Builders and owners of radio-controlled model cars need a standard-size servo: a small electric drive that turns an output shaft to the angle commanded by the receiver, to steer the car or work its throttle. We make components on our own moulding, turning and electronics lines and supply car makers as well as the spares trade. The servo must therefore drop into existing cars without changes to the chassis, receiver or linkage.

In use it makes small, quick moves all day and holds steering load between them. Now and then a wheel jams and the servo stalls on a full battery; its gears must survive that. It works in dust and damp air between 0 and 40 °C, but isn't meant for driving in the wet. Owners should be able to open it with a screwdriver.

| Need | Target or limit |
|---|---|
| Yearly volume | 200,000 |
| Supply and command | 4.8 to 6 V, standard three-way receiver plug, 2.54 mm pitch |
| Stall torque | 0.29 N·m at 4.8 V (a pull of about 3 kg on a 10 mm arm), 0.36 N·m at 6 V |
| Unloaded speed at 4.8 V | 0.19 s per 60° |
| Travel | 90° each way, with pulses between 0.5 and 2.5 ms |
| Load held for long | 0.1 N·m |
| Free play at the output | at most 2° |
| Mass with lead | at most 50 g |
| Fixing | four 4.4 mm holes on 48 × 10 mm; shaft on the centre line, 13.9 mm from the nearer row |
| Chassis opening | 42 × 21 mm in a 3 mm plate; the servo goes in lead first |
| Length over the fixing flanges | at most 56 mm |
| Height from the mounting face | at most 30 mm below, 20 mm above |
| Output | standard 25-tooth, 5.9 mm servo spline, with a horn for 1.4 mm linkage pins 7 to 9 mm from the axis |

## Design

**What a jammed wheel does to the servo**

The worst steady load is a stall on 6 V: 0.36 N·m at the shaft. A linkage pin 7.8 mm from the axis then pulls with 0.36 / 0.0078 = 46 N, well above the case, so it bends the shaft as well as twisting it. The long-term load is 0.1 N·m. The opening limits the body to 21 mm in width, and that decides the gearing.

**Motor upright, gears above it**

I choose a brushed motor 17 mm across and 16.5 long, with 1.7 mN·m at stall and 16,500 rpm on 4.8 V. It stands upright at the end away from the output. Laid along the case it would still take 17 mm of height and 16.5 of length, and would need a crown gear to turn the drive upward. Upright, every axis is parallel and every stage is a plain spur pair.

The potentiometer that measures the angle sits under the output shaft, on the same axis, so no gear play lies between them. The board lies flat below motor and potentiometer.

**Four stages, because three don't fit**

A speed of 0.19 s per 60° is 53 rpm. With 14% of the motor's speed left for gear drag, 14,200 rpm remain, so the ratio is 14,200 / 53, or about 270. Inside a 21 mm body with 1.2 mm walls there is 18.6 mm for a wheel. The last stage, at module 0.45, then gives little more than 3 : 1. With 36 : 13 there, two earlier stages would each need nearly 10 : 1, and a 99-tooth wheel at module 0.3 is 30 mm across. Four stages fit: 10:50, 10:50, 9:35 and 13:36, which make 269 : 1.

The first and third gears share a centre pin. The second turns in line with the motor, on a pin held by a moulded bridge over the motor pinion; the gear is a bell that covers the bridge. The centres are 9, 9, 9 and 11.2 mm. Our finest hob is module 0.3, which sets the first stage; the second uses the same module.

**Teeth that survive the stall**

The last mesh carries 0.36 / 0.0081 = 44 N. Over a 4.1 mm face at module 0.45 that is 24 MPa, and a form factor of about 2 gives just under 50 MPa at the root, some 0.4 of the strength of glass-filled plastic. The third mesh carries 0.36 / (2.77 × 0.007) = 19 N, which puts about 35 MPa on the acetal teeth, just over half their strength.

Metal for the last two gears would be tougher, but they hold about 1.3 cm³: 10 to 11 g in steel or brass against 2 g in plastic. That would take the servo from 45 g to over 53.

The output gear is PA6-GF30, the third PBT-GF30, the second acetal and the first plain PA6, so each mesh pairs unlike materials. All four are moulded in three-plate moulds with three pin gates round the axis, which fill the teeth evenly. The motor pinion is brass, turned and hobbed, because it must grip a 1.5 mm shaft with a wall of only 0.5 mm.

The pins are 1.4 mm hardened 100Cr6. The centre pin spans 9.5 mm. Taken as a point load, the last mesh alone bends it with 44 × 5.4 × 4.1 / 9.5 = 103 N·mm, and 103 / 0.27 mm³ is 380 MPa, more than mild steel would bear.

**The output shaft on two bushings**

The pull acts 7.5 mm above the middle of the upper bearing, and the bearings stand 8.2 mm apart. The upper one takes 46 × 15.7 / 8.2 = 88 N, or 6 MPa on a 5.95 mm journal. That is a tenth of acetal's strength, and at a stall the shaft stands still. The long-term load brings 1.6 MPa; at 53 rpm, or 0.017 m/s, that makes 0.03 MPa·m/s against about 0.1 for dry acetal, so ball bearings aren't needed.

The lower bushing sits inside the output wheel and turns on a hollow boss of the deck, through which the potentiometer's shaft rises. Both bushings are the same piece, and they keep glass-filled nylon from running on itself.

**Stops outside the commanded travel**

A lug on the output gear meets two ribs of the top case at 100° each way, 10° past the full command. The potentiometer turns 220°, so the ribs act before it reaches its own ends.

**A case in three pieces**

A two-piece case would need a loose plate inside to carry motor and pins. Instead the middle piece has the deck moulded in, closed by a top case and a bottom cover. All three are injection moulded in PA6-GF30, with walls of about 1.2 mm and 0.55° of draft.

Stepped joints locate the pieces. The outer rims stay 0.1 mm open so that the four 2 × 28 screws clamp post on post; they bite 7.3 mm into the top case. The tabs belong to the top case, which also holds the upper bearing, so the larger of the two bearing loads reaches the chassis without crossing a joint.

**Horn and label**

The horn is a moulded acetal disc with twelve 1.5 mm holes, 7.8 and 8.5 mm from the axis. It is pushed on the spline and held by a 2.6 × 8 screw. The label is PET film, die cut, in a shallow recess.

**Board, lead and plug**

An M51660L controller drives a bridge of four MOSFETs rated 4 A. The motor draws 0.83 A at stall on 4.8 V and 1.04 A on 6 V; the lead carries 2 A and the plug 3 A. A limiter, fed by a 0.02 Ω shunt in the bridge's return, cuts a current that stays above 0.35 A for about 1 s back to that value. The held load takes less, and a full travel of 180° is over in 0.6 s. The shunt gives only 7 mV at 0.35 A and 5.6 mV at the held load, so the limiter needs a current-sense amplifier with an offset of at most 0.5 mV. The motor's terminals are soldered straight into the board. Three thin wires with slack run to the potentiometer. The lead leaves through an NBR grommet squeezed between middle case and cover.

**Putting it together**

1. The first gear slides sideways under the bridge, and both pins are pressed in.
2. From below go the potentiometer and its screw, then motor, board and grommet as one wired unit. Crush ribs hold the motor until its two screws go in from above.
3. The second gear, output gear and third gear follow, greased, then the top case, horn and horn screw.
4. With a 1.5 ms pulse, a trimmer under the board brings the horn to neutral. 
5. The cover and four case screws close the servo. The same screws open it for service.

**Check against the brief**

- Volume: moulding suits 200,000 a year, but the yield is to be tested. Gear bores, pin seats and bushings need ground core pins tuned to 0.01 to 0.02 mm; at an ordinary moulding scatter of 0.1 some would bind or run loose.
- Plug: met, three ways at 2.54 mm. Running on 4.8 to 6 V: to be tested on the first board.
- Stall torque: 1.7 mN·m × 269 × 0.65, less 3% in lead, bridge and shunt, is 0.29 N·m, and 0.36 on 6 V. There is no margin and the 65% efficiency is an estimate; to be tested.
- Speed: to be tested. The motor gives 368°/s before gear drag; the target of 0.19 s per 60° is 316°/s, which leaves 14% for the drag. I estimate that the four greased stages take 10%, which makes 331°/s, or 0.18 s per 60°. A winding for 14,300 rpm would give 318°/s and leave under 1%. The faster one has 13% fewer turns of the same wire, which keeps the stall torque but draws 15% more current.
- Travel: the stops leave room for 90° each way. The pulses are estimated at 0.59 and 2.43 ms; to be tested.
- Held load: 0.1 N·m takes about 0.28 A and puts 0.45 W into the winding; the temperature is to be tested.
- Free play: estimated at 1.5°; to be tested.
- Mass: met, about 45 g with lead.
- Fixing pattern and shaft position: met, 4.4 mm holes on 48 × 10 mm, and 24 - 10.1 = 13.9 mm.
- Opening: met. The body is 40.6 × 20.2. Tilted 13° to bring the grommet under the plate, it needs at most 40.6 cos 13° + 9.4 sin 13° = 41.7 mm.
- Length over the tabs: met, 54.8 mm.
- Height: met, 26.3 mm below the mounting face and 17.9 above, to the top of the horn screw.
- Spline and linkage: met, 25 teeth on 5.9 mm, and 1.5 mm holes 7.8 and 8.5 mm out.
- Stall on 6 V: the teeth bear the steady stall by calculation; the shock of a sudden jam at full speed is to be tested. With no current limit, the winding would take about 6.2 W for as long as the jam lasts, and could overheat. The limiter cuts that to 0.7 W after about 1 s; its level and delay are to be tested.
- Dust and damp: stepped joints and a grommet only; to be tested.
- 0 to 40 °C: not shown. The plays of gears and bushings must be worked out at both ends, with the nylon dry and damp.
- Small moves all day: wear of teeth, brushes and potentiometer track needs an endurance run.

Three weak spots remain. The stops are rigid and there is no clutch, so pulses outside 0.5 to 2.5 ms drive the train into them and can break teeth. This stays open: the board must keep the command inside the stops, or the train needs a clutch. After a full-travel step on 6 V the overshoot may use up the 10° of room; the fast winding adds to it, and a potentiometer well under 5 kΩ makes that worse. If the lug reaches a rib, the loop needs more damping. The controller's pin connections and loop gain must be proved on a first board before release.

design.py (build123d, millimetres) builds the pieces and their assembly, and ends with product, the parts list, where each made piece names the folder of its shop programs. Its other words: bodies: what moves as one, the first standing still; joins: how the copies of a body hold; joints: a tree, each at 0 in the pose drawn; stops: copies that meet at the end of a range; couples: gears, screws, belts and cables; cables: drawn only; order: each copy with the way it comes from, and how far; show: about six seconds of the product at work; yearly: how many are made in a year; spec: the ratings, loads, sizes and flows of such a product; drives: what moves each axis; tools: tool points with their payload. Part 1 of 2:

FILE: design.py
"""Standard-size analog RC servo with a disc horn.

The three case pieces share one datum: the middle of the servo's underside, +x toward the output end.
Round pieces stand on z = 0 about their own axis.
"""
import math
from collections import namedtuple
from functools import cache

from build123d import *


# Case
CASE_L, CASE_W, CORNER_R = 40.6, 20.2, 1.2  # at the lower seam, where it is widest
WALL, DRAFT, INSIDE_R = 1.2, 0.55, 0.35
LOWER_SEAM, UPPER_SEAM = 3.2, 21.2
STEP_H, STEP_W, STEP_PLAY = 0.8, 0.65, 0.06  # the stepped joint at both seams
SEAM_GAP = 0.1  # the outer rims stay open, so that the screws clamp post on post
SEAM_BREAK, LEAD_IN = 0.12, 0.2  # edge break at the seams; chamfer at the mouth of a bore
SLOPE = math.tan(math.radians(DRAFT))
SEAM_INSET = (UPPER_SEAM - LOWER_SEAM) * SLOPE
SCREW_PITCH, POST_R = (35.6, 15.2), 2  # case screws
SCREW_D, SCREW_L, SCREW_LEAD, SCREW_HOLE, SCREW_PILOT = 2, 28, 0.6, 2.2, 1.65
RECESS, RECESS_H, RECESS_R = 4.6, 1.3, 1.6  # corner recesses for their heads
FLOOR, LEDGE_Z, COVER_WALL = 1, 2.1, 1.35
COVER_RIM = LOWER_SEAM - SEAM_GAP

# Mounting tabs: the standard servo bay, four holes of 4.4 on 48 x 10
TAB_SPAN, TAB_W, TAB_T, TAB_Z, TAB_R = 54.8, 19, 2.4, 26.3, 1
MOUNT_PITCH, MOUNT_D = (48, 10), 4.4
RIB_W, RIB_H, RIB_END, RIB_R = 1, 2.7, 26.6, 0.35

# Top of the case
TOP, HUMP_TOP, PLATEAU_TOP, BOSS_TOP = 34.8, 35.7, 36.6, 37.4
HUMP_R, HUMP_END, HUMP_KNEE, HUMP_EDGE_R, HUMP_FOOT_R = 9, 19.4, (-4.4, 1.3), 0.25, 0.3
HUMP_FAR_Y, HUMP_TAIL_Y, HUMP_NOSE_Y = 8.4, 5, -4.8
RAMP = (1, 2.3)
NOTCH_W, NOTCHES = 2.2, [(-9.1, 2.9, -1), (-5, 2.1, -1), (-9.1, 7.7, 1), (-5, 7.7, 1)]  # x, y, side it opens to
BOSS_D = 13.2
LABEL = [(-18.8, 1.5), (-18.8, -7.8), (-3.9, -7.8), (-3.9, -1.6)]
LABEL_T, LABEL_R, LABEL_PLAY = 0.15, 0.7, 0.2
CEILING, POCKET_R = 33.5, 7.2

# Gear train, 269 : 1
# The two slow stages stand wider apart than their reference circles, so that their wheels keep full teeth.
# At a stall on 6 V their roots bear 49 MPa at most, which is 0.4 of the strength of the glass-filled gears.
Stage = namedtuple("Stage", "module pinion wheel centres shift pinion_tip wheel_tip face backlash")  # the pinion's shift, the wheel's face
STAGES = [
    Stage(0.3, 10, 50, 9, 0.4, 3.78, 15.36, 1, 0.06),  # module 0.25 is usual in this stage, but the finest hob is 0.3
    Stage(0.3, 10, 50, 9, 0.35, 3.76, 15.36, 1.4, 0.06),
    Stage(0.4, 9, 35, 9, 0.55, 4.72, 14.76, 2.7, 0.04),
    Stage(0.45, 13, 36, 11.2, 0.4, 7.12, 16.96, 4.1, 0.04),
]
PRESSURE_ANGLE, ROOT_ROUND = 20, 0.25
RATIOS = [stage.wheel / stage.pinion for stage in STAGES]
OUTPUT_X = 10.1
CENTRE_X = OUTPUT_X - STAGES[3].centres
MOTOR_X = CENTRE_X - STAGES[0].centres  # the end pin stands in line with the motor
DECK_UNDER, DECK_TOP = 20.6, UPPER_SEAM + STEP_H
END_PLAY = 0.15  # above and below each gear, or the pair on the centre pin
TIP_ROOM = 0.35  # between tooth tips and the case
FIRST_Z, SECOND_Z, THIRD_Z, THIRD_WHEEL_Z, OUTPUT_Z = 22.35, 23.75, 25.55, 30, 25.5  # undersides
GEARS_TOP = THIRD_WHEEL_Z + STAGES[2].face
# The pins are pressed into the deck and stand snug in the top case. Their holes are formed by ground core pins, to 0.01.
PIN_D, PIN_SEAT, PIN_SOCKET, GEAR_BORE, PIN_CHAMFER = 1.4, 1.385, 1.41, 1.43, 0.15
CENTRE_PIN_Z, CENTRE_BOSS_Z, CENTRE_PIN_TOP = 20.7, 31.7, 34.25  # its boss reaches down into the third gear's hub
END_PIN_Z, END_BOSS_Z, END_PIN_TOP = 24.4, GEARS_TOP + END_PLAY, 33.9
CENTRE_BOSS_D, END_BOSS_D = 3.4, 2.8
BRIDGE_D, BRIDGE_NECK_D, BRIDGE_ROOF, BRIDGE_STEP, BRIDGE_TOP, WINDOW_X = 6.2, 4, 23.8, 24.9, 27.4, 0.7
BELL_D, BELL_BORE, BELL_TOP = 8.8, 6.6, 28.7
THIRD_RECESS, THIRD_POCKET, OUTPUT_POCKET, WEB = 4.1, (6.4, 10.4), (10.9, 12.9), 1.5
FIRST_GATE_R, SECOND_GATE_R, WELL_W, WELL_H = 3.6, 5, 1.4, 0.25

# Output shaft, its bearings and stops
# Two like bushings carry it: one pressed into the top case, one into the wheel, where it turns on a boss of the deck.
# The shaft's shoulder and the deck's collar keep them in their seats.
JOURNAL_D, SHOULDER_D, SHAFT_HOLE, COLLAR_D = 5.95, 7, 6.4, 8
BUSH_D, BUSH_Z, BUSH_L, RUNNING_PLAY = 9, 33.7, 2.6, 0.1  # the press and its crush ribs take 0.03 off that play
BUSH_PRESS, SEAT_RIBS = 0.02, 8  # a light press; crush ribs in the seat grip a bushing that has come out small
PIVOT_TOP = OUTPUT_Z + BUSH_L
TRAVEL, LUG_HALF, LUG_R, LUG_H = 100, 12, 7, 2.4
STOP_R, STOP_END_R, STOP_T, STOP_Z = 4.8, 10.5, 2.2, 30

# Horn, on the standard 25-tooth servo spline of 5.9
SPLINE_TEETH, SPLINE_D, SPLINE_ROOT, SPLINE_Z, SPLINE_L = 25, 5.9, 5.4, 38, 3
SPLINE_GRIP = 0.02  # a side: the horn is a push fit
HORN_D, HORN_T, HORN_TOP, HORN_HUB_D = 21.6, 2, 43.5, 9
HORN_RING_D, HORN_RING_H, HORN_RECESS_D, HORN_SEAT = 9, 0.6, 6.2, 42
HORN_HOLE_D, HORN_ROW, HORN_HOLE_PITCH = 1.5, 7.8, 3.4
HORN_ANGLE = 1.5 * 360 / SPLINE_TEETH  # at neutral; the shaft has a gap toward +x
HORN_SCREW_D, HORN_SCREW_L, HORN_PILOT = 2.6, 8, 2.2

# Board, motor and potentiometer
BOARD_L, BOARD_W, BOARD_T, BOARD_Z, BOARD_NOTCH = 35.4, 17, 0.8, 2.6, (15.3, 5.1)
BOARD_TOP = BOARD_Z + BOARD_T
GRIP_X, GRIP_Y, GRIP_T = 13.9, 7.6, 1.1  # ribs of the middle case and pads of the cover, which grip the board's edges
CHIP_AT, CHIP_PITCH, CHIP_ROWS, CHIP_HOLE = (7.9, -3.4), 1.27, 2.54, 0.8  # the standard ZIP-14 package
CHIP_PINS = [(CHIP_AT[0] + (k - 6.5) * CHIP_PITCH, CHIP_AT[1] + (k % 2 - 0.5) * CHIP_ROWS) for k in range(14)]
MOTOR_D, MOTOR_L, MOTOR_BOSS_D, MOTOR_BOSS_H, MOTOR_SHAFT_D = 17, 16.5, 4, 1, 1.5
CAP_T, STAND_OFF, FOOT_D, FOOT_R = 1.2, 0.3, 2, 6.5  # the motor's nylon end cap and its feet keep the can 1.5 off the board
MOTOR_FACE = BOARD_TOP + STAND_OFF + MOTOR_L
MOTOR_SCREW_D, MOTOR_SCREW_L, MOTOR_SCREW_HOLE, MOTOR_SCREW_PITCH, MOTOR_THREAD_L = 1.6, 4, 1.8, 10, 3
MOTOR_TAB, MOTOR_TAB_PITCH, MOTOR_TAB_HOLE = (1.3, 0.3), 11, 1.5
PINION_Z, PINION_L, PINION_BORE, PINION_CHAMFER = 21.4, 2.2, 1.48, 0.1  # reamed H7, 0.02 tight on the ground h6 shaft
POT_W, POT_H, POT_BUSH_D, POT_BUSH_H, POT_SHAFT_D, POT_FLATS, POT_TIP = 11, 5, 4, 3, 3, 2, 31.4
POT_TAB_PITCH, POT_TAB_Y, POT_TAB_L = 2.5, 4.5, 2.5
POT_BACK = DECK_UNDER - POT_H
POT_BOSS_D, POT_SCREW_L, POT_PLAY, POT_PILOT_PLAY, POT_RIB_H = 3.6, 5, 0.12, 0.02, 4
POT_BOSS_Z = POT_BACK + 0.4  # short of the back of the thinnest potentiometer, so that the screw's flange always clamps it
CRUSH, CRUSH_R, CRUSH_PITCH = 0.04, 0.3, 1.3  # crush ribs, which grip the potentiometer's flats and body and the motor's can
POT_SCREW_X = OUTPUT_X - POT_W / 2 - POT_BOSS_D / 2 - 0.1

# Lead, grommet and plug
# The grommet is low and short: lead first, the servo goes through an opening 41.5 long in a plate of 3.
CORE_D, LEAD_Z = 1.3, 4.3
NECK_W, NECK_H, FLANGE, FLANGE_T, GROMMET_NOSE = 6, 3, 0.5, 0.9, 1.5
SQUEEZE = 0.3  # of the grommet's neck in its notch, 15% of the rubber
LEAD_PADS = [(13.7, 1.5 + k * 1.9) for k in (-1, 0, 1)]  # ground, supply, signal
POT_PADS = [(5.8 + k * 2, -6.9) for k in (-1, 0, 1)]
LEAD_HOLE, POT_WIRE_HOLE, POT_WIRE_D = 0.8, 0.7, 0.7
LOOP_Z, LOOP_TOP, LOOP_R = 4.6, 14.4, 2.2  # slack in the potentiometer's wires, and their way over the controller
TURN_X, TURN_Y, TURN_R = 22.4, 10.95, 4.2  # the lead's way round the case
TURNS = [(13.3, 1, 0, 0), (18.3, 0.7, 1.1, 2.2)]  # height on the near side, rise at the motor end, slack and climb at the output end
PLUG_L, PLUG_W, PLUG_T, PLUG_PITCH, PLUG_KEY = 15, 7.9, 2.6, 2.54, 0.7  # the standard three-way receiver plug
KEY_START, PLUG_GRIP_L, PLUG_GRIP_H = 3.5, 1.2, 0.4
LATCH_ROOT, LATCH_L, CONTACT_W, CRIMP_AT = 5, 4.2, 1.6, 2
PLUG_AT = (3, 16.5, PLUG_T / 2)

STANDING = (Align.CENTER, Align.CENTER, Align.MIN)
HANGING = (Align.CENTER, Align.CENTER, Align.MAX)
SCREWS = [(sx * SCREW_PITCH[0] / 2, sy * SCREW_PITCH[1] / 2) for sx in (-1, 1) for sy in (-1, 1)]


def level(z):
    return Plane.XY.offset(z)


def polar(r, degrees):
    return (r * math.cos(math.radians(degrees)), r * math.sin(math.radians(degrees)))


def outline(z, inset=0.0):
    """The case in plan."""
    with BuildSketch(level(z)) as plan:
        RectangleRounded(CASE_L - 2 * inset, CASE_W - 2 * inset, max(CORNER_R - inset, 0.5))
    return plan.sketch


def room(foot, ceiling, inset, rounded=0.0):
    """The inside of the case, drafted from its foot, with a screw post in each corner."""
    with BuildPart() as inside:
        for z in (foot, ceiling):
            lean = abs(z - foot) * SLOPE
            with BuildSketch(level(z)):
                Rectangle(CASE_L - 2 * (inset + lean), CASE_W - 2 * (inset + lean))
                with GridLocations(SCREW_PITCH[0] + 2 * POST_R, SCREW_PITCH[1] + 2 * POST_R, 2, 2):
                    RectangleRounded(4 * POST_R + 2 * lean, 4 * POST_R + 2 * lean, POST_R + lean, mode=Mode.SUBTRACT)
        loft(ruled=True)
        if rounded:
            fillet(inside.edges().group_by(Axis.Z)[-1], rounded)
    return inside.part


def turned(*profile):
    """A solid of revolution about z from (diameter, z) corners."""
    with BuildPart() as solid:
        with BuildSketch(Plane.XZ):
            with BuildLine():
                Polyline(*[(d / 2, z) for d, z in profile], close=True)
            make_face()
        revolve(axis=Axis.Z)
    return solid.part


def core_pin(d, mouth, end, lead_in=LEAD_IN, draft=0.0):
    """A round hole along z, d across at its end, with a chamfer at its mouth."""
    way = math.copysign(1, end - mouth)
    wide = d + 2 * draft * abs(end - mouth)
    return turned((0, mouth), (wide + 2 * lead_in, mouth), (wide, mouth + way * lead_in), (d, end), (0, end))


def bushing_seat(mouth):
    """A bore for a bushing, with crush ribs behind its lead-in."""
    with BuildPart() as seat:
        add(core_pin(BUSH_D - BUSH_PRESS, mouth, mouth + BUSH_L))
        with Locations((0, 0, mouth + 2 * LEAD_IN)), PolarLocations(BUSH_D / 2 + 2 * CRUSH_R - CRUSH, SEAT_RIBS, 180 / SEAT_RIBS):
            Cylinder(2 * CRUSH_R, BUSH_L, align=STANDING, mode=Mode.SUBTRACT)
    return seat.part


def gate_well(r):
    """A shallow ring in a gear's underside, which keeps the gates' scars clear of what passes below."""
    foot, floor = WELL_W + 2 * WELL_H, WELL_W
    return turned((2 * r - foot, 0), (2 * r - floor, WELL_H), (2 * r + floor, WELL_H), (2 * r + foot, 0))


def wheel_shift(stage):
    """The profile shift that the stage's centres leave for its wheel."""
    alpha, count = math.radians(PRESSURE_ANGLE), stage.pinion + stage.wheel
    working = math.acos(stage.module * count / 2 * math.cos(alpha) / stage.centres)
    return (math.tan(working) - working - math.tan(alpha) + alpha) * count / (2 * math.tan(alpha)) - stage.shift


def teeth(z, module, count, shift, tip_d, backlash, first):
    """An involute spur gear in plan, with a tooth at the angle first."""
    alpha = math.radians(PRESSURE_ANGLE)
    pitch_r = module * count / 2
    base_r, tip_r, root_r = pitch_r * math.cos(alpha), tip_d / 2, pitch_r - module * (1.25 - shift)
    thickness = module * (math.pi / 2 + 2 * shift * math.tan(alpha)) - backlash

    def half(r):
        roll = math.acos(min(1, base_r / r))
        return math.degrees(thickness / (2 * pitch_r) + math.tan(alpha) - alpha - math.tan(roll) + roll)

    foot_r = root_r + ROOT_ROUND * module
    start_r = max(base_r, foot_r)
    radii = [start_r + (tip_r - start_r) * (k / 4) ** 1.5 for k in range(5)]
    with BuildLine() as tooth:
        for side in (-1, 1):
            Spline(*[polar(r, side * half(r)) for r in radii])
            if foot_r < base_r:
                Line(polar(foot_r, side * half(base_r)), polar(base_r, side * half(base_r)))
        RadiusArc(polar(tip_r, -half(tip_r)), polar(tip_r, half(tip_r)), -tip_r)
        ThreePointArc(polar(foot_r, half(start_r)), polar(root_r, 180 / count), polar(foot_r, 360 / count - half(start_r)))
    with BuildSketch(level(z)) as plan:
        make_face([edge.rotate(Axis.Z, first + k * 360 / count) for k in range(count) for edge in tooth.edges()])
    return plan.sketch


def pinion_teeth(stage, z, toward):
    """A stage's pinion, with a tooth toward its wheel."""
    return teeth(z, stage.module, stage.pinion, stage.shift, stage.pinion_tip, stage.backlash / 2, toward)


def wheel_teeth(stage, z, toward):
    """A stage's wheel, with a gap toward its pinion."""
    return teeth(z, stage.module, stage.wheel, wheel_shift(stage), stage.wheel_tip, stage.backlash / 2, toward + 180 / stage.wheel)


def spline(z, first, grip=0.0):
    """The serration of the output shaft in plan."""
    step = 360 / SPLINE_TEETH
    tooth = [(SPLINE_ROOT, -0.42), (SPLINE_D, -0.1), (SPLINE_D, 0.1), (SPLINE_ROOT, 0.42)]
    with BuildSketch(level(z)) as plan:
        Polygon(*[polar(d / 2 - grip, first + (k + part) * step) for k in range(SPLINE_TEETH) for d, part in tooth], align=None)
    return plan.sketch


def flatted(z, play=0.0):
    """The two flats of the potentiometer's shaft in plan."""
    with BuildSketch(level(z)) as plan:
        Circle((POT_SHAFT_D + play) / 2)
        Rectangle(POT_FLATS + play, 2 * POT_SHAFT_D, mode=Mode.INTERSECT)
    return plan.sketch


def label_outline(z, play=0.0):
    with BuildSketch(level(z)) as plan:
        Polygon(*LABEL, align=None)
        fillet(plan.vertices(), LABEL_R)
        if play:
            offset(amount=play)
    return plan.sketch


def hump():
    """The raised shape on the top case: a notched spine along the far side that ramps up to a round plateau."""
    dx, dy = HUMP_KNEE[0] - OUTPUT_X, HUMP_KNEE[1]
    tx, ty = polar(HUMP_R, math.degrees(math.atan2(dy, dx) + math.acos(HUMP_R / math.hypot(dx, dy))))
    tangent, far = (OUTPUT_X + tx, ty), (OUTPUT_X + math.sqrt(HUMP_R**2 - HUMP_FAR_Y**2), HUMP_FAR_Y)
    with BuildSketch(level(TOP)) as plan:
        with BuildLine():
            Polyline(far, (-HUMP_END, HUMP_FAR_Y), (-HUMP_END, HUMP_TAIL_Y), HUMP_KNEE, tangent)
            ThreePointArc(tangent, (OUTPUT_X + HUMP_R, 0), far)
        make_face()
    with BuildPart() as shape:
        with BuildPart() as plateau:
            extrude(plan.sketch, PLATEAU_TOP - TOP)
            split(bisect_by=Plane.YZ.offset(RAMP[0]))
            fillet(plateau.edges().group_by(Axis.Z)[-1].sort_by(Axis.X)[1:], HUMP_EDGE_R)
            split(bisect_by=Plane((RAMP[0], 0, HUMP_TOP), z_dir=(PLATEAU_TOP - HUMP_TOP, 0, RAMP[0] - RAMP[1])))
        with BuildPart() as spine:
            extrude(plan.sketch, HUMP_TOP - TOP)
            fillet(spine.edges().group_by(Axis.Z)[-1], HUMP_EDGE_R)
            extrude(outline(TOP), -WALL)  # the roof, into which its near side is blended
            foot = spine.faces().filter_by(Plane.XY).sort_by(Axis.Z)[1].inner_wires()[0]
            fillet(foot.edges().filter_by_position(Axis.Y, -HUMP_R, HUMP_TAIL_Y), HUMP_FOOT_R)
            split(bisect_by=level(TOP))
        with BuildSketch(level(TOP)), Locations(*[(x, y + side * NOTCH_W / 2) for x, y, side in NOTCHES]):
            SlotOverall(2 * NOTCH_W, NOTCH_W, rotation=90)
        extrude(amount=HUMP_TOP - TOP, mode=Mode.SUBTRACT)
    return shape.part


@cache
def make_top_case():
    inset = SEAM_INSET - (TAB_Z - UPPER_SEAM) * SLOPE
    with BuildPart() as case:
        # Walls, drafted both ways from the underside of the tabs
        extrude(outline(TAB_Z, inset), TOP - TAB_Z, taper=DRAFT)
        fillet(case.edges().group_by(Axis.Z)[-1], 0.45)
        extrude(outline(TAB_Z, inset), UPPER_SEAM + SEAM_GAP - TAB_Z, taper=DRAFT)
        chamfer(case.edges().group_by(Axis.Z)[0], SEAM_BREAK)

        # Mounting tabs, each with two holes and a rib
        with BuildPart() as tabs:
            with BuildSketch(level(TAB_Z)):
                RectangleRounded(TAB_SPAN, TAB_W, TAB_R)
            extrude(amount=TAB_T, taper=1)
            fillet(tabs.edges().group_by(Axis.Z)[-1], 0.3)
        with Locations(level(TAB_Z + TAB_T)), GridLocations(*MOUNT_PITCH, 2, 2):
            Hole(MOUNT_D / 2, TAB_T)
        with BuildPart() as ribs:
            with BuildSketch(Plane.XZ):
                foot, root = TAB_Z + TAB_T, CASE_L / 2 - WALL / 2
                sunk = RIB_END + (RIB_END - root) * RIB_W / RIB_H
                Polygon((-sunk, foot - RIB_W), (sunk, foot - RIB_W), (root, foot + RIB_H), (-root, foot + RIB_H), align=None)
            extrude(amount=RIB_W / 2, both=True)
            fillet(ribs.edges().filter_by(Plane.XZ).filter_by(Axis.X, reverse=True), RIB_R)
            split(bisect_by=level(foot))

        # Hump, its step to the end face, shaft boss and label recess
        add(hump())
        with BuildSketch(level(TOP)) as nose:
            with Locations((OUTPUT_X + 2, HUMP_NOSE_Y)):
                Rectangle(HUMP_END - OUTPUT_X - 2, HUMP_FAR_Y - 0.3 - HUMP_NOSE_Y, align=Align.MIN)
            fillet(nose.vertices().group_by(Axis.X)[-1], 0.6)
        extrude(amount=HUMP_TOP - TOP)
        with Locations((OUTPUT_X, 0, PLATEAU_TOP)):
            Cylinder(BOSS_D / 2, BOSS_TOP - PLATEAU_TOP, align=STANDING)
        fillet(case.edges().group_by(Axis.Z)[-1], 0.6)
        extrude(label_outline(TOP, LABEL_PLAY), LABEL_T, dir=(0, 0, -1), mode=Mode.SUBTRACT)

        # Gear room and the step that takes the deck
        extrude(outline(UPPER_SEAM, SEAM_INSET + STEP_W), STEP_H, mode=Mode.SUBTRACT)
        add(room(DECK_TOP, CEILING, SEAM_INSET + WALL - 0.05, INSIDE_R), mode=Mode.SUBTRACT)
        with Locations((OUTPUT_X, 0, CEILING)):
            Cylinder(POCKET_R, PLATEAU_TOP - WALL - CEILING, align=STANDING, mode=Mode.SUBTRACT)
        with Locations((OUTPUT_X, 0)):  # the walls are relieved round the output wheel
            relief = STAGES[3].wheel_tip + 2 * TIP_ROOM
            add(turned((0, DECK_TOP), (relief + 2 * (STOP_Z - DECK_TOP) * SLOPE, DECK_TOP), (relief, STOP_Z), (0, STOP_Z)), mode=Mode.SUBTRACT)
        with Locations(*SCREWS):
            add(core_pin(SCREW_PILOT - 0.1, DECK_TOP, CEILING, 0.3, SLOPE), mode=Mode.SUBTRACT)

        # Stop ribs for the lug of the output gear
        for side, edge in ((1, Align.MIN), (-1, Align.MAX)):
            face = Location((OUTPUT_X, 0), side * (TRAVEL + LUG_HALF)) * Location((STOP_R, 0))
            with BuildSketch(level(CEILING)), Locations(face):
                Rectangle(STOP_END_R - STOP_R, STOP_T, align=(Align.MIN, edge))
            extrude(amount=STOP_Z - CEILING, taper=DRAFT)
            with BuildSketch(level(CEILING)), Locations(face):
                Rectangle(POCKET_R + 0.3 - STOP_R, STOP_T, align=(Align.MIN, edge))
            extrude(amount=PLATEAU_TOP - WALL - CEILING)

        # Seat of the bushing and sockets of the two pins
        with Locations((OUTPUT_X, 0, BUSH_Z)):
            Cylinder(BUSH_D / 2 + WALL, PLATEAU_TOP - WALL - BUSH_Z, align=STANDING)
        with Locations((OUTPUT_X, 0)):
            add(bushing_seat(BUSH_Z), mode=Mode.SUBTRACT)
            add(core_pin(SHAFT_HOLE, BUSH_Z + BUSH_L, BOSS_TOP), mode=Mode.SUBTRACT)
        for x, d, foot, pin_top, lead_in in ((CENTRE_X, CENTRE_BOSS_D, CENTRE_BOSS_Z, CENTRE_PIN_TOP, 0.25), (MOTOR_X, END_BOSS_D, END_BOSS_Z, END_PIN_TOP, 0.1)):
            with Locations((x, 0)):
                add(turned((0, foot), (d, foot), (d + 0.3, CEILING), (0, CEILING)))
                add(core_pin(PIN_SOCKET, foot, pin_top + END_PLAY, lead_in), mode=Mode.SUBTRACT)
    return case.part


def middle_skin():
    """The outside of the middle case, up to the deck."""
    with BuildPart() as skin:
        extrude(outline(LOWER_SEAM), UPPER_SEAM - LOWER_SEAM, taper=DRAFT)
        extrude(outline(UPPER_SEAM, SEAM_INSET + STEP_W + STEP_PLAY), STEP_H)
        chamfer(skin.edges().group_by(Axis.Z)[-1], 0.15)
    return skin.part


def crush_rib(r, straight, length):
    """A round rib that hangs from the deck and runs out in a cone, as a lead-in."""
    return turned((0, DECK_UNDER), (2 * r, DECK_UNDER), (2 * r, DECK_UNDER - straight), (r / 2, DECK_UNDER - length), (0, DECK_UNDER - length))


def bridge_window():
    """The opening through the deck and the bridge's side, where the first gear meets the motor pinion."""
    with BuildPart() as window:
        with BuildSketch(level(MOTOR_FACE)):
            with Locations((MOTOR_X, 0)):
                Circle(BRIDGE_D / 2 + 0.15)
            split(bisect_by=Plane.YZ.offset(MOTOR_X + WINDOW_X - 0.05))
        extrude(amount=BRIDGE_ROOF - MOTOR_FACE, taper=DRAFT)
    return window.part


@cache
def make_middle_case():
    foot = LOWER_SEAM + STEP_H
    with BuildPart() as case:
        add(middle_skin())

        # Motor room, the step that takes the bottom cover, screw ways and grommet notch
        extrude(outline(LOWER_SEAM, STEP_W), STEP_H, mode=Mode.SUBTRACT)
        add(room(foot, DECK_UNDER, WALL, INSIDE_R), mode=Mode.SUBTRACT)
        with Locations(*SCREWS):
            add(core_pin(SCREW_HOLE, foot, DECK_TOP, 0.1, SLOPE), mode=Mode.SUBTRACT)
        with BuildSketch(Plane.YZ.offset(CASE_L / 2)):
            with Locations((0, LOWER_SEAM)):
                Trapezoid(NECK_W + 0.1, LEAD_Z + NECK_H / 2 - LOWER_SEAM, 90 - DRAFT, align=(Align.CENTER, Align.MIN))
        extrude(amount=2 * WALL, both=True, mode=Mode.SUBTRACT)

        # Under the deck: motor pad, partition, the potentiometer's ribs and screw boss
        with BuildSketch(level(MOTOR_FACE)):
            with Locations((MOTOR_X, 0)):
                SlotCenterToCenter(MOTOR_SCREW_PITCH, 4.4, rotation=90)
                Circle(BRIDGE_D / 2 + 1.2)
            with Locations((CENTRE_X, 0)):
                Circle(CENTRE_BOSS_D / 2 - 0.2)
        extrude(amount=DECK_UNDER - MOTOR_FACE)
        with BuildSketch(level(DECK_UNDER)):
            with Locations((MOTOR_X + MOTOR_D / 2 + 0.2, 0)):
                Rectangle(1.1, CASE_W - WALL - 2 * SEAM_INSET, align=(Align.MIN, Align.CENTER))
        extrude(amount=-MOTOR_L / 2, taper=DRAFT)
        with BuildSketch(level(DECK_UNDER)), Locations((OUTPUT_X, 0)), GridLocations(1, POT_W + POT_PLAY + 1.1, 1, 2):
            Rectangle(POT_W - 3, 1.1)
        extrude(amount=-POT_RIB_H, taper=DRAFT)
        with Locations((OUTPUT_X, 0)), GridLocations(POT_W - 4.5, POT_W + 2 * (CRUSH_R - CRUSH), 2, 2):
            add(crush_rib(CRUSH_R, POT_RIB_H - 1.5, POT_RIB_H - 0.3))
        with BuildSketch(level(DECK_UNDER)):
            with Locations((POT_SCREW_X, 0)):
                Rectangle(POT_SCREW_X - CENTRE_X, 1.1, align=(Align.MAX, Align.CENTER))
        extrude(amount=POT_BOSS_Z - DECK_UNDER, taper=DRAFT)
        with Locations((POT_SCREW_X, 0)):
            add(turned((0, POT_BOSS_Z), (POT_BOSS_D, POT_BOSS_Z), (POT_BOSS_D + 0.1, DECK_UNDER), (0, DECK_UNDER)))
            add(core_pin(SCREW_PILOT, POT_BOSS_Z, DECK_UNDER + 0.6, 0.2, SLOPE), mode=Mode.SUBTRACT)

        # Three crush ribs keep the motor in until it is screwed; the one on the partition holds its boss
        # against the closed side of the pilot, away from the first gear
        with Locations((MOTOR_X, 0)), PolarLocations(MOTOR_D / 2 + 2 * CRUSH_R - CRUSH, 3, -90, 180, endpoint=True):
            add(crush_rib(2 * CRUSH_R, 3, 7))

        # On each side wall a rib down to the board
        rib_w, toe_w = CASE_W / 2 - WALL + 0.1 - GRIP_Y, BOARD_W / 2 + 0.1 - GRIP_Y
        with BuildSketch(level(foot)), Locations((GRIP_X, 0)), GridLocations(1, 2 * GRIP_Y + rib_w, 1, 2):
            Rectangle(GRIP_T, rib_w)
        extrude(amount=DECK_UNDER - foot, taper=-DRAFT)
        with Locations((GRIP_X, 0, foot)), GridLocations(1, 2 * GRIP_Y + toe_w, 1, 2):
            Box(GRIP_T, toe_w, foot - BOARD_TOP, align=HANGING)

        # Hollow boss on which the output gear turns, with a rib to each side and a thrust collar that clears the first wheel
        with Locations((OUTPUT_X, 0, DECK_TOP)):
            Box(1, CASE_W - 4 * WALL, 0.8, align=STANDING)
        with BuildSketch(level(DECK_TOP)):
            with Locations((OUTPUT_X, 0)):
                Circle(COLLAR_D / 2)
            split(bisect_by=Plane.YZ.offset(CENTRE_X + STAGES[0].wheel_tip / 2 + TIP_ROOM))
        extrude(amount=OUTPUT_Z - END_PLAY - DECK_TOP, taper=DRAFT)
        with Locations((OUTPUT_X, 0)):
            add(turned((0, DECK_TOP), (JOURNAL_D, DECK_TOP), (JOURNAL_D, PIVOT_TOP - 0.25), (JOURNAL_D - 0.5, PIVOT_TOP), (0, PIVOT_TOP)))
            add(core_pin(POT_BUSH_D + POT_PILOT_PLAY, DECK_UNDER, DECK_UNDER + POT_BUSH_H + 0.2, 0.3), mode=Mode.SUBTRACT)
            add(core_pin(POT_SHAFT_D + 0.4, DECK_UNDER + POT_BUSH_H + 0.2, PIVOT_TOP, 0.2, SLOPE), mode=Mode.SUBTRACT)

        # Bridge over the motor pinion with the end pin's seat, and the motor's pilot and screw holes
        with Locations((MOTOR_X, 0)):
            add(turned((0, DECK_TOP), (BRIDGE_D + 0.06, DECK_TOP), (BRIDGE_D, BRIDGE_STEP), (BRIDGE_NECK_D + 0.2, BRIDGE_STEP),
                       (BRIDGE_NECK_D, BRIDGE_TOP), (0, BRIDGE_TOP)))
            add(core_pin(PIN_SEAT, BRIDGE_TOP, END_PIN_Z), mode=Mode.SUBTRACT)
            add(core_pin(MOTOR_BOSS_D + 0.04, MOTOR_FACE, BRIDGE_ROOF, 0.2, SLOPE), mode=Mode.SUBTRACT)
            with GridLocations(1, MOTOR_SCREW_PITCH, 1, 2):
                add(core_pin(MOTOR_SCREW_HOLE, MOTOR_FACE, DECK_TOP, 0.1), mode=Mode.SUBTRACT)
        add(bridge_window(), mode=Mode.SUBTRACT)

        # Thrust collar and seat of the centre pin
        with Locations((CENTRE_X, 0, DECK_TOP)):
            Cylinder(CENTRE_BOSS_D / 2, FIRST_Z - END_PLAY - DECK_TOP, align=STANDING)
        with Locations((CENTRE_X, 0)):
            add(core_pin(PIN_SEAT, FIRST_Z - END_PLAY, CENTRE_PIN_Z, 0.1), mode=Mode.SUBTRACT)
    return case.part


def corner_patches(z, size, radius):
    """A square over each corner of the case, rounded toward the middle."""
    with BuildSketch(level(z)) as plan:
        with GridLocations(CASE_L, CASE_W, 2, 2):
            RectangleRounded(2 * size, 2 * size, radius)
    return plan.sketch


@cache
def make_bottom_cover():
    lean = (LOWER_SEAM + STEP_H - LEDGE_Z) * SLOPE
    with BuildPart() as cover:
        extrude(outline(COVER_RIM), -COVER_RIM, taper=DRAFT)
        fillet(cover.edges().group_by(Axis.Z)[0], 0.7)
        chamfer(cover.edges().group_by(Axis.Z)[-1], SEAM_BREAK)
        extrude(corner_patches(0, RECESS, RECESS_R), RECESS_H, mode=Mode.SUBTRACT)

        # Locating lip, and the lower part of the grommet's notch
        extrude(outline(COVER_RIM, STEP_W + STEP_PLAY), SEAM_GAP + STEP_H)
        with Locations((CASE_L / 2, 0, LEAD_Z - NECK_H / 2)):
            Box(4 * WALL, NECK_W + 0.1, NECK_H, align=STANDING, mode=Mode.SUBTRACT)

        # Tray, with a ledge over each recess and two pads under the board's edges
        add(room(LOWER_SEAM + STEP_H, LEDGE_Z, COVER_WALL), mode=Mode.SUBTRACT)
        with BuildSketch(level(FLOOR)):
            Rectangle(CASE_L - 2 * (COVER_WALL + lean), CASE_W - 2 * (COVER_WALL + lean))
            with GridLocations(CASE_L, CASE_W, 2, 2):
                RectangleRounded(2 * (RECESS + FLOOR), 2 * (RECESS + FLOOR), RECESS_R + FLOOR, mode=Mode.SUBTRACT)
        extrude(amount=LEDGE_Z - FLOOR, mode=Mode.SUBTRACT)
        pad_l, pad_w = SCREW_PITCH[0] / 2 - POST_R + 0.4 - (GRIP_X - GRIP_T / 2), CASE_W / 2 - WALL - GRIP_Y
        with Locations((GRIP_X - GRIP_T / 2, 0, FLOOR)), GridLocations(1, 2 * GRIP_Y + pad_w, 1, 2):
            Box(pad_l, pad_w, BOARD_Z - FLOOR, align=(Align.MIN, Align.CENTER, Align.MIN))
        with Locations(*SCREWS):
            add(core_pin(SCREW_HOLE, RECESS_H, LOWER_SEAM + STEP_H, 0.1), mode=Mode.SUBTRACT)
    return cover.part


@cache
def make_label():
    with BuildPart() as label:
        extrude(label_outline(0), LABEL_T, dir=(0, 0, 1))
    return label.part


@cache
def make_horn():
    under, top, seat = (z - SPLINE_Z for z in (HORN_TOP - HORN_T, HORN_TOP, HORN_SEAT))
    with BuildPart() as horn:
        with Locations((0, 0, under)):
            Cone(HORN_D / 2, HORN_D / 2 - 0.04, HORN_T, align=STANDING)
        fillet(horn.edges().group_by(Axis.Z)[-1], 0.25)
        add(turned((0, 0), (HORN_HUB_D - 0.6, 0), (HORN_HUB_D - 0.1, 0.25), (HORN_HUB_D, under - 0.4), (HORN_HUB_D + 0.8, under), (0, under)))
        with Locations((0, 0, top)):
            Cone(HORN_RING_D / 2, HORN_RING_D / 2 - HORN_RING_H, HORN_RING_H, align=STANDING)
        fillet(horn.edges().group_by(Axis.Z)[-1], 0.8)
        add(core_pin(HORN_RECESS_D, top + HORN_RING_H, seat, 0.15), mode=Mode.SUBTRACT)

        # Four straight rows of three linkage holes
        with Locations(level(top)), PolarLocations(HORN_ROW, 4), GridLocations(1, HORN_HOLE_PITCH, 1, 3):
            Hole(HORN_HOLE_D / 2, HORN_T)

        # Spline socket with a lead-in, and the screw's hole
        extrude(spline(0, 0, SPLINE_GRIP), SPLINE_L, mode=Mode.SUBTRACT)
        Cone(SPLINE_D / 2 + 0.15, SPLINE_ROOT / 2 - 0.05, 0.4, align=STANDING, mode=Mode.SUBTRACT)
        Cylinder(HORN_SCREW_D / 2 + 0.1, top, align=STANDING, mode=Mode.SUBTRACT)
    return horn.part


@cache
def make_motor_pinion():
    with BuildPart() as pinion:
        extrude(pinion_teeth(STAGES[0], 0, 0), PINION_L)
        add(core_pin(PINION_BORE, 0, PINION_L, PINION_CHAMFER), mode=Mode.SUBTRACT)
    return pinion.part


@cache
def make_first_gear():
    face, height = STAGES[0].face, THIRD_Z - FIRST_Z
    with BuildPart() as gear:
        extrude(wheel_teeth(STAGES[0], 0, 180), face)
        extrude(pinion_teeth(STAGES[1], face, 180), height - face)
        add(gate_well(FIRST_GATE_R), mode=Mode.SUBTRACT)
        add(core_pin(GEAR_BORE, 0, height), mode=Mode.SUBTRACT)
    return gear.part


@cache
def make_second_gear():  # shaped like a bell over the bridge
    face = STAGES[1].face
    roof, bell, height = (z - SECOND_Z for z in (BRIDGE_TOP + END_PLAY, BELL_TOP, GEARS_TOP))
    with BuildPart() as gear:
        extrude(wheel_teeth(STAGES[1], 0, 0), face)
        add(turned((0, face), (BELL_D + 0.2, face), (BELL_D, bell - 0.4), (BELL_D - 0.8, bell), (0, bell)))
        extrude(pinion_teeth(STAGES[2], bell, 0), height - bell)
        add(gate_well(SECOND_GATE_R), mode=Mode.SUBTRACT)
        add(core_pin(BELL_BORE, 0, roof, 0.2, 0.03), mode=Mode.SUBTRACT)
        add(core_pin(GEAR_BORE, roof, height), mode=Mode.SUBTRACT)
    return gear.part


@cache
def make_third_gear():
    face, under, height = STAGES[2].face, THIRD_WHEEL_Z - THIRD_Z, GEARS_TOP - THIRD_Z
    with BuildPart() as gear:
        extrude(pinion_teeth(STAGES[3], 0, 0), under)
        extrude(wheel_teeth(STAGES[2], under, 180), face)
        hub, rim = THIRD_POCKET
        add(turned((hub, under + face), (hub + 0.4, under + WEB), (rim - 0.4, under + WEB), (rim, under + face)), mode=Mode.SUBTRACT)
        add(core_pin(THIRD_RECESS, height, CENTRE_BOSS_Z - END_PLAY - THIRD_Z, 0.05), mode=Mode.SUBTRACT)
        add(core_pin(GEAR_BORE, 0, height), mode=Mode.SUBTRACT)
    return gear.part


@cache
def make_output_gear():
    over, (hub, rim) = STAGES[3].face, OUTPUT_POCKET
    pivot, shoulder, neck = (z - OUTPUT_Z for z in (PIVOT_TOP + 2 * END_PLAY, BUSH_Z - END_PLAY, SPLINE_Z))
    end = neck + SPLINE_L
    with BuildPart() as gear:
        extrude(wheel_teeth(STAGES[3], 0, 180), over)
        add(turned((hub, 0), (hub + 0.05, over - WEB), (rim - 0.05, over - WEB), (rim, 0)), mode=Mode.SUBTRACT)
        add(turned((0, over), (SHOULDER_D + 0.1, over), (SHOULDER_D, shoulder), (JOURNAL_D, shoulder), (JOURNAL_D, neck), (0, neck)))
        extrude(spline(neck, 180 / SPLINE_TEETH), SPLINE_L)
        add(turned((SPLINE_ROOT - 0.1, end), (SPLINE_D + 0.1, end - 0.3), (SPLINE_D + 0.1, end)), mode=Mode.SUBTRACT)

        # Stop lug
        with BuildSketch(level(over)):
            Polygon((0, 0), polar(2 * LUG_R, -LUG_HALF), polar(2 * LUG_R, LUG_HALF), align=None)
            Circle(LUG_R, mode=Mode.INTERSECT)
        extrude(amount=LUG_H)

        # Seat of the lower bushing, room over the boss, socket for the potentiometer's shaft, pilot hole for the horn screw
        add(bushing_seat(0), mode=Mode.SUBTRACT)
        Cylinder(SHAFT_HOLE / 2, pivot, align=STANDING, mode=Mode.SUBTRACT)
        with BuildSketch(level(pivot)):
            add(flatted(0, POT_PLAY))
            with GridLocations(POT_FLATS + 2 * (CRUSH_R - CRUSH), CRUSH_PITCH, 2, 2):
                Circle(CRUSH_R, mode=Mode.SUBTRACT)
        extrude(amount=POT_TIP + 0.4 - OUTPUT_Z - pivot, mode=Mode.SUBTRACT)
        add(core_pin(HORN_PILOT - 0.1, end, HORN_SEAT - HORN_SCREW_L - 0.6 - OUTPUT_Z, 0.3, SLOPE), mode=Mode.SUBTRACT)
    return gear.part


@cache
def make_bushing():
    with BuildPart() as bushing:
        Cylinder(BUSH_D / 2, BUSH_L, align=STANDING)
        chamfer(bushing.edges().group_by(Axis.Z)[-1], 0.3)
        add(core_pin(JOURNAL_D + RUNNING_PLAY, 0, BUSH_L, 0.15), mode=Mode.SUBTRACT)
    return bushing.part


def gear_pin(length):
    with BuildPart() as pin:
        Cylinder(PIN_D / 2, length, align=STANDING)
        chamfer(pin.edges().filter_by(GeomType.CIRCLE), PIN_CHAMFER)
    return pin.part


@cache
def make_centre_pin():
    return gear_pin(CENTRE_PIN_TOP - CENTRE_PIN_Z)


@cache
def make_end_pin():
    return gear_pin(END_PIN_TOP - END_PIN_Z)


def ribbon_way(z):
    """The three cores side by side, in section."""
    with BuildSketch(level(z)) as way:
        with GridLocations(CORE_D, 1, 3, 1):
            Circle(CORE_D / 2)
        Rectangle(2 * CORE_D, 0.7 * CORE_D)
    return way.sketch


@cache
def make_grommet():  # z runs along the lead from the outside of the wall
    with BuildPart() as grommet:
        with BuildSketch():
            RectangleRounded(NECK_W + 2 * FLANGE, NECK_H + 2 * FLANGE, 0.8)
        with BuildSketch(level(GROMMET_NOSE)):
            RectangleRounded(NECK_W, NECK_H, 1)
        loft()
        with BuildSketch():
            RectangleRounded(NECK_W + 0.1 + SQUEEZE, NECK_H + SQUEEZE, 0.3)
        extrude(amount=-COVER_WALL)
        with BuildSketch(level(-COVER_WALL)):
            RectangleRounded(NECK_W + 2 * FLANGE, NECK_H + 2 * FLANGE, 0.8)
        extrude(amount=-FLANGE_T)
        extrude(ribbon_way(0), GROMMET_NOSE + COVER_WALL + FLANGE_T, both=True, mode=Mode.SUBTRACT)
    return grommet.part


@cache
def make_control_board():
    with BuildPart() as board:
        with BuildSketch():
            Rectangle(BOARD_L, BOARD_W)
            with GridLocations(BOARD_L, BOARD_W, 2, 2):
                RectangleRounded(BOARD_L - 2 * BOARD_NOTCH[0], BOARD_W - 2 * BOARD_NOTCH[1], POST_R, mode=Mode.SUBTRACT)
            with Locations((MOTOR_X, 0)):
                Circle(MOTOR_BOSS_D / 2 + 0.2, mode=Mode.SUBTRACT)
                with GridLocations(1, MOTOR_TAB_PITCH, 1, 2):
                    Circle(MOTOR_TAB_HOLE / 2, mode=Mode.SUBTRACT)
            with Locations(*CHIP_PINS):
                Circle(CHIP_HOLE / 2, mode=Mode.SUBTRACT)
            with Locations(*LEAD_PADS):
                Circle(LEAD_HOLE / 2, mode=Mode.SUBTRACT)
            with Locations(*POT_PADS):
                Circle(POT_WIRE_HOLE / 2, mode=Mode.SUBTRACT)
        extrude(amount=BOARD_T)
    return board.part


# Bought parts

def make_motor_can():  # front face on z = 0
    with BuildPart() as can:
        Cylinder(MOTOR_D / 2, MOTOR_L - CAP_T, align=HANGING)
        fillet(can.edges().group_by(Axis.Z)[-1], 0.6)
        Cylinder(MOTOR_BOSS_D / 2, MOTOR_BOSS_H, align=STANDING)
        with GridLocations(1, MOTOR_SCREW_PITCH, 1, 2):
            Cylinder(MOTOR_SCREW_D / 2, MOTOR_THREAD_L, align=HANGING, mode=Mode.SUBTRACT)
        with Locations((0, 0, -MOTOR_L)):
            Cylinder(MOTOR_SHAFT_D / 2 + 0.02, MOTOR_L + MOTOR_BOSS_H, align=STANDING, mode=Mode.SUBTRACT)
        with Locations((0, 0, -3.5)):
            Cylinder(5.6, MOTOR_L - 6, align=HANGING, mode=Mode.SUBTRACT)
    return can.part


def make_motor_end_cap():  # rear face on z = 0; its bearing is open, so that an anvil reaches the shaft
    with BuildPart() as cap:
        Cylinder(MOTOR_D / 2, CAP_T, align=STANDING)
        Cylinder(MOTOR_BOSS_D / 2, MOTOR_BOSS_H, align=HANGING)
        with PolarLocations(FOOT_R, 4, 45):
            Cylinder(FOOT_D / 2, STAND_OFF, align=HANGING)
        Hole(MOTOR_SHAFT_D / 2 + 0.02)
        with GridLocations(1, MOTOR_TAB_PITCH, 1, 2):
            Box(*MOTOR_TAB, CAP_T / 2, align=STANDING, mode=Mode.SUBTRACT)
    return cap.part


def make_motor_terminal():  # it leaves the end cap at z = 0
    with BuildPart() as terminal:
        Box(*MOTOR_TAB, CAP_T / 2, align=STANDING)
        Box(*MOTOR_TAB, STAND_OFF + BOARD_T + 0.6, align=HANGING)
    return terminal.part


def make_motor_rotor():
    with BuildPart() as rotor:
        with Locations((0, 0, 0.1 - MOTOR_L)):
            Cylinder(MOTOR_SHAFT_D / 2, PINION_Z + PINION_L - MOTOR_FACE + MOTOR_L - 0.1, align=STANDING)
        chamfer(rotor.edges().group_by(Axis.Z)[-1], 0.15)
        with Locations((0, 0, -3.6)):
            Cylinder(5.3, MOTOR_L - 6.2, align=HANGING)
    return rotor.part


def make_pot_body():  # front face on z = 0
    with BuildPart() as body:
        with BuildSketch():
            RectangleRounded(POT_W, POT_W, 0.8)
        extrude(amount=-POT_H)
        Cylinder(POT_BUSH_D / 2, POT_BUSH_H, align=STANDING)
        with Locations((0, POT_TAB_Y, -POT_H)), GridLocations(POT_TAB_PITCH, 1, 3, 1):
            Box(1, 0.3, POT_TAB_L, align=HANGING)
        add(turned((0, -3), (8.2, -3), (8.2, -1), (POT_SHAFT_D + 0.05, -1), (POT_SHAFT_D + 0.05, POT_BUSH_H), (0, POT_BUSH_H)), mode=Mode.SUBTRACT)
    return body.part


def make_pot_shaft():
    flats = PIVOT_TOP - 0.2 - DECK_UNDER
    with BuildPart() as shaft:
        add(turned((0, -2.95), (8, -2.95), (8, -1.05), (POT_SHAFT_D, -1.05), (POT_SHAFT_D, flats), (0, flats)))
        extrude(flatted(flats), POT_TIP - DECK_UNDER - flats)
        chamfer(shaft.edges().group_by(Axis.Z)[-1], 0.3)
    return shaft.part


def pan_screw(d, length, head_d, head_h, tip, flange_d=0.0):
    """A pan head screw with a cross recess; z = 0 is the face that bears."""
    with BuildPart() as screw:
        Cylinder(head_d / 2, head_h, align=STANDING)
        fillet(screw.edges().group_by(Axis.Z)[-1], 0.6 * head_h)
        if flange_d:
            Cylinder(flange_d / 2, 0.5, align=STANDING)
        add(turned((0, 0), (d, 0), (d, tip - length), (d - tip, -length), (0, -length)))
        for plane in (Plane.XZ, Plane.YZ):
            with BuildSketch(plane):
                Polygon((-0.28 * head_d, head_h), (-0.1 * head_d, 0.25 * head_h), (0.1 * head_d, 0.25 * head_h), (0.28 * head_d, head_h), align=None)
            extrude(amount=0.12 * d, both=True, mode=Mode.SUBTRACT)
    return screw.part


def make_case_screw():
    return pan_screw(SCREW_D, SCREW_L, 3.5, 1.2, 0.8)


def make_horn_screw():
    return pan_screw(HORN_SCREW_D, HORN_SCREW_L, 4.9, 2.16, 2.08)


def make_motor_screw():
    return pan_screw(MOTOR_SCREW_D, MOTOR_SCREW_L, 3.2, 1.3, 0.2)


def make_pot_screw():
    return pan_screw(SCREW_D, POT_SCREW_L, 3.6, 1.6, 0.6, flange_d=5.5)


def make_plug_housing():  # the wires enter at x = 0, the receiver's pins at the other end
    from_rear = (Align.MAX, Align.CENTER, Align.CENTER)
    with BuildPart() as plug:
        Box(PLUG_L, PLUG_W, PLUG_T, align=from_rear)
        chamfer(plug.edges().filter_by(Axis.X).group_by(Axis.Z)[0], 0.5)
        with BuildPart() as grip:  # a ridge for the fingers at the rear
            Box(PLUG_GRIP_L, PLUG_W + 2 * PLUG_GRIP_H, PLUG_T, align=from_rear)
            chamfer(grip.edges().filter_by(Axis.Z).group_by(Axis.X)[0], PLUG_GRIP_H)
        with BuildPart() as key:  # beside the signal core, with a round nose
            with Locations((-KEY_START, -PLUG_W / 2, PLUG_T / 2)):
                Box(PLUG_L - KEY_START, PLUG_KEY, PLUG_KEY, align=Align.MAX)
            fillet(key.edges().filter_by(Axis.Z).group_by(Axis.Y)[0], 0.9 * PLUG_KEY)
        with GridLocations(1, PLUG_PITCH, 1, 3):
            Box(PLUG_L - 1, CONTACT_W + 0.1, CONTACT_W + 0.1, align=from_rear, mode=Mode.SUBTRACT)
            Box(PLUG_L, 0.9, 0.9, align=from_rear, mode=Mode.SUBTRACT)

            # Over each way a window, and a latch finger that drops behind the contact
            with Locations((-LATCH_ROOT, 0, PLUG_T / 2)):
                Box(LATCH_L + 1.8, CONTACT_W + 0.1, PLUG_T / 2, align=(Align.MAX, Align.CENTER, Align.MAX), mode=Mode.SUBTRACT)
                Box(LATCH_L, 1.2, 0.45, align=(Align.MAX, Align.CENTER, Align.MAX))
                with Locations((-LATCH_L, 0, 0)):
                    Box(0.8, 1.2, 1, align=(Align.MIN, Align.CENTER, Align.MAX))
    return plug.part


def make_plug_contact():  # a socket for the standard square pin of 0.64, and its crimp barrel
    nose, tail = 1.05 - PLUG_L, -LATCH_ROOT - LATCH_L - 0.05
    with BuildPart() as contact:
        with Locations((nose, 0, 0)):
            Box(tail - nose, CONTACT_W, CONTACT_W, align=(Align.MIN, Align.CENTER, Align.CENTER))
            Box(tail - nose - 0.5, 0.64, 0.64, align=(Align.MIN, Align.CENTER, Align.CENTER), mode=Mode.SUBTRACT)
        with Locations((tail, 0, -CONTACT_W / 2)):
            Box(LATCH_L, 1.2, 0.6, align=(Align.MIN, Align.CENTER, Align.MIN))
        with Locations((-CRIMP_AT, 0, 0)):
            Cylinder(CONTACT_W / 2, 4, rotation=(0, 90, 0), align=HANGING)
    return contact.part

def lead_core(k):
    """The way of one core (-1 black, 0 red, 1 white): from its pad, through the grommet, twice round the case, to the plug."""
    x, y, up, across = TURN_X - TURN_R, TURN_Y - TURN_R, (0, 0, 1), (0, 1, 0)
    low, high = TURNS

    def turn(z, rise, slack, climb):
        """From the far side round the motor end, along the near side and round the output end."""
        return [((-x, TURN_Y, z + rise), (-1, 0, 0), up), ((-TURN_X, y, z + rise), (0, -1, 0), up),
                ((-TURN_X, -y, z + rise / 4), (0, -1, -0.04), up), ((-x, -TURN_Y, z), (1, 0, 0), up), ((x + slack, -TURN_Y, z), (1, 0, 0), up),
                ((TURN_X + slack, -y, z), (0, 1, 0), up), ((TURN_X + slack, y, z + climb), (0, 1, 0), up)]

    ribbon = [((CASE_L / 2 - COVER_WALL - FLANGE_T, 0, LEAD_Z), (1, 0, 0), across), ((CASE_L / 2 + GROMMET_NOSE, 0, LEAD_Z), (1, 0, 0), across),
              ((28.3, 5.6, LEAD_Z + 0.5), (0, 1, 0.1), (-0.7, 0, 0.7)), ((22.8, TURN_Y + 0.3, LEAD_Z + 1.5), (-1, 0, 0.1), up),
              *turn(*low), ((x, TURN_Y, low[0]), (-1, 0, 0), up), *turn(*high),
              ((22.7, 11.4, 19.2), (-0.4, 0.75, -0.5), (-0.3, 0.4, 0.87)), ((19, 15, 15), (-0.7, 0.4, -0.6), (-0.75, -0.35, 0.6)), ((12.5, PLUG_AT[1], 5.5), (-0.55, 0, -0.83), (0, -1.2, 0))]
    way = [((*LEAD_PADS[k + 1], BOARD_TOP), (0.4, 0, 0.9))]
    way += [(tuple(p + k * CORE_D * s for p, s in zip(point, side)), heading) for point, heading, side in ribbon]
    way += [((PLUG_AT[0] + dx, PLUG_AT[1] - k * PLUG_PITCH, PLUG_AT[2]), (-1, 0, 0)) for dx in (0.5, -CRIMP_AT)]
    return [["case", list(point), list(heading)] for point, heading in way]


def pot_wire(k):
    """From a terminal to its pad in a loop, long enough to lay the board beside the case and to put the motor straight in."""
    (x, y), tab_x = POT_PADS[k], OUTPUT_X + (k - 1) * POT_TAB_PITCH
    down, up, across, rise = (0, 0, -1), (0, 0, 1), (0, -1, 0), POT_TAB_Y - 2 * LOOP_R
    way = [(0, POT_TAB_Y, POT_BACK - POT_TAB_L, down), (0, POT_TAB_Y, LOOP_Z + LOOP_R, down), (0.2, POT_TAB_Y - LOOP_R, LOOP_Z, across),
           (0.4, rise, LOOP_Z + LOOP_R, up), (0.6, rise - LOOP_R, LOOP_TOP, across), (0.8, y + LOOP_R, LOOP_TOP, across),
           (1, y, LOOP_TOP - LOOP_R, down), (1, y, BOARD_TOP, down)]
    return [["case", [tab_x + share * (x - tab_x), side, z], list(heading)] for share, side, z, heading in way]


if __name__ == "__main__":
    case_screw, motor_screw, terminal, contact = make_case_screw(), make_motor_screw(), make_motor_terminal(), make_plug_contact()
    assembly = Compound(children=[
        Location((0, 0, 0)) * make_middle_case(),  # Middle case-1
        Location((0, 0, 0)) * make_top_case(),  # Top case-1
        Location((0, 0, 0)) * make_bottom_cover(),  # Bottom cover-1
        Location((0, 0, TOP - LABEL_T)) * make_label(),  # Label-1
        Location((OUTPUT_X, 0, BUSH_Z)) * make_bushing(),  # Bushing-1
        Location((OUTPUT_X, 0, OUTPUT_Z)) * make_bushing(),  # Bushing-2
        Location((CENTRE_X, 0, CENTRE_PIN_Z)) * make_centre_pin(),  # Centre pin-1
        Location((MOTOR_X, 0, END_PIN_Z)) * make_end_pin(),  # End pin-1
        Location((MOTOR_X, 0, MOTOR_FACE)) * make_motor_can(),  # Motor can-1
        Location((MOTOR_X, 0, MOTOR_FACE - MOTOR_L)) * make_motor_end_cap(),  # Motor end cap-1
        *[Location((MOTOR_X, k * MOTOR_TAB_PITCH / 2, MOTOR_FACE - MOTOR_L)) * terminal for k in (-1, 1)],  # Motor terminal
        Location((MOTOR_X, 0, MOTOR_FACE)) * make_motor_rotor(),  # Motor rotor-1
        Location((MOTOR_X, 0, PINION_Z)) * make_motor_pinion(),  # Motor pinion-1
        Location((CENTRE_X, 0, FIRST_Z)) * make_first_gear(),  # First gear-1
        Location((MOTOR_X, 0, SECOND_Z)) * make_second_gear(),  # Second gear-1
        Location((CENTRE_X, 0, THIRD_Z)) * make_third_gear(),  # Third gear-1
        Location((OUTPUT_X, 0, OUTPUT_Z)) * make_output_gear(),  # Output gear-1
        Location((OUTPUT_X, 0, SPLINE_Z), (0, 0, HORN_ANGLE)) * make_horn(),  # Horn-1
        Location((OUTPUT_X, 0, HORN_SEAT)) * make_horn_screw(),  # Horn screw-1
        Location((OUTPUT_X, 0, DECK_UNDER)) * make_pot_body(),  # Potentiometer body-1
        Location((OUTPUT_X, 0, DECK_UNDER)) * make_pot_shaft(),  # Potentiometer shaft-1
        Location((POT_SCREW_X, 0, POT_BACK), (180, 0, 0)) * make_pot_screw(),  # Potentiometer screw-1
        Location((0, 0, BOARD_Z)) * make_control_board(),  # Control board-1
        Location(Plane.YZ) * Location((0, LEAD_Z, CASE_L / 2)) * make_grommet(),  # Grommet-1
        *[Location((MOTOR_X, k * MOTOR_SCREW_PITCH / 2, DECK_TOP)) * motor_screw for k in (-1, 1)],  # Motor screw
        *[Location((x, y, RECESS_H), (180, 0, 0)) * case_screw for x, y in SCREWS],  # Case screw
        Location(PLUG_AT) * make_plug_housing(),  # Plug housing-1
        *[Location(PLUG_AT) * Location((0, k * PLUG_PITCH, 0)) * contact for k in (-1, 0, 1)],  # Plug contact
    ])

UP, DOWN = [0, 0, 1], [0, 0, -1]
MOTOR = "brushed DC motor 17 x 16.5 with nylon end cap, 4.8 to 6 V, 16500 rpm, 1.7 mN m and 0.83 A at stall on 4.8 V"
POT = "rotary potentiometer 5 kohm linear, 11 mm square, 220 degrees, flatted shaft"
PLUG = "servo plug, 3-way, 2.54 pitch, 3 A, with crimp socket contacts"
CASE_PLASTIC = {"material": "PA6-GF30", "finish": "#1c1d1f plastic"}


def tapping(d, pitch, length):
    return [{"male": True, "d": d, "pitch": -pitch, "from": [0, 0, 0], "to": [0, 0, -length]}]


product = {
    "name": "Standard-size analog RC servo",
    "yearly": 200000,
    "pieces": {
        "Top case": {"folder": "top_case", **CASE_PLASTIC},
        "Middle case": {"folder": "middle_case", **CASE_PLASTIC},
        "Bottom cover": {"folder": "bottom_cover", **CASE_PLASTIC},
        "Label": {"folder": "label", "material": "PET", "finish": "#2c6ca8 plastic"},
        "Horn": {"folder": "horn", "material": "acetal (POM)", "finish": "#1c1d1f plastic"},
        "Output gear": {"folder": "output_gear", "material": "PA6-GF30", "finish": "black plastic"},
        "Third gear": {"folder": "third_gear", "material": "PBT-GF30", "finish": "black plastic"},
        "Second gear": {"folder": "second_gear", "material": "acetal (POM)", "finish": "white plastic"},
        "First gear": {"folder": "first_gear", "material": "PA6", "finish": "white plastic"},
        "Motor pinion": {"folder": "motor_pinion", "material": "brass C360", "finish": "brass"},
        "Bushing": {"folder": "bushing", "material": "acetal (POM)", "finish": "white plastic"},
        "Centre pin": {"folder": "centre_pin", "material": "bearing steel 100Cr6", "finish": "steel"},
        "End pin": {"folder": "end_pin", "material": "bearing steel 100Cr6", "finish": "steel"},
        "Grommet": {"folder": "grommet", "material": "rubber NBR", "finish": "black rubber"},
        "Control board": {"folder": "control_board", "material": "FR4", "finish": "green plastic"},
        "Motor can": {"bought": MOTOR, "material": "steel", "finish": "zinc steel", "grams": 11.6,
                      "threads": [{"male": False, "d": MOTOR_SCREW_D, "pitch": 0.35, "from": [0, k * MOTOR_SCREW_PITCH / 2, 0],
                                   "to": [0, k * MOTOR_SCREW_PITCH / 2, -MOTOR_THREAD_L]} for k in (-1, 1)]},
        "Motor end cap": {"bought": MOTOR, "material": "PA6", "finish": "white plastic", "grams": 0.38},
        "Motor terminal": {"bought": MOTOR, "material": "brass", "finish": "brass", "grams": 0.01},
        "Motor rotor": {"bought": MOTOR, "material": "steel", "finish": "steel", "grams": 4.5},
        "Potentiometer body": {"bought": POT, "material": "PBT-GF30", "finish": "black plastic", "grams": 1.2},
        "Potentiometer shaft": {"bought": POT, "material": "acetal (POM)", "finish": "black plastic", "grams": 0.3},
        "Case screw": {"bought": "thread-forming screw for plastics 2 x 28, small pan head, cross recess", "material": "steel",
                       "finish": "zinc steel", "grams": 0.65, "threads": tapping(SCREW_D, SCREW_LEAD, SCREW_L)},
        "Potentiometer screw": {"bought": "thread-forming screw for plastics 2 x 5, flanged pan head, cross recess", "material": "steel",
                                "finish": "zinc steel", "grams": 0.25, "threads": tapping(SCREW_D, SCREW_LEAD, POT_SCREW_L)},
        "Horn screw": {"bought": "TAPPING 2.6x8", "finish": "blackened steel"},
        "Motor screw": {"bought": "ISO7045 M1.6x4"},  # bought with a thread-locking patch
        "Plug housing": {"bought": PLUG, "material": "PA6", "finish": "black plastic", "grams": 0.2},
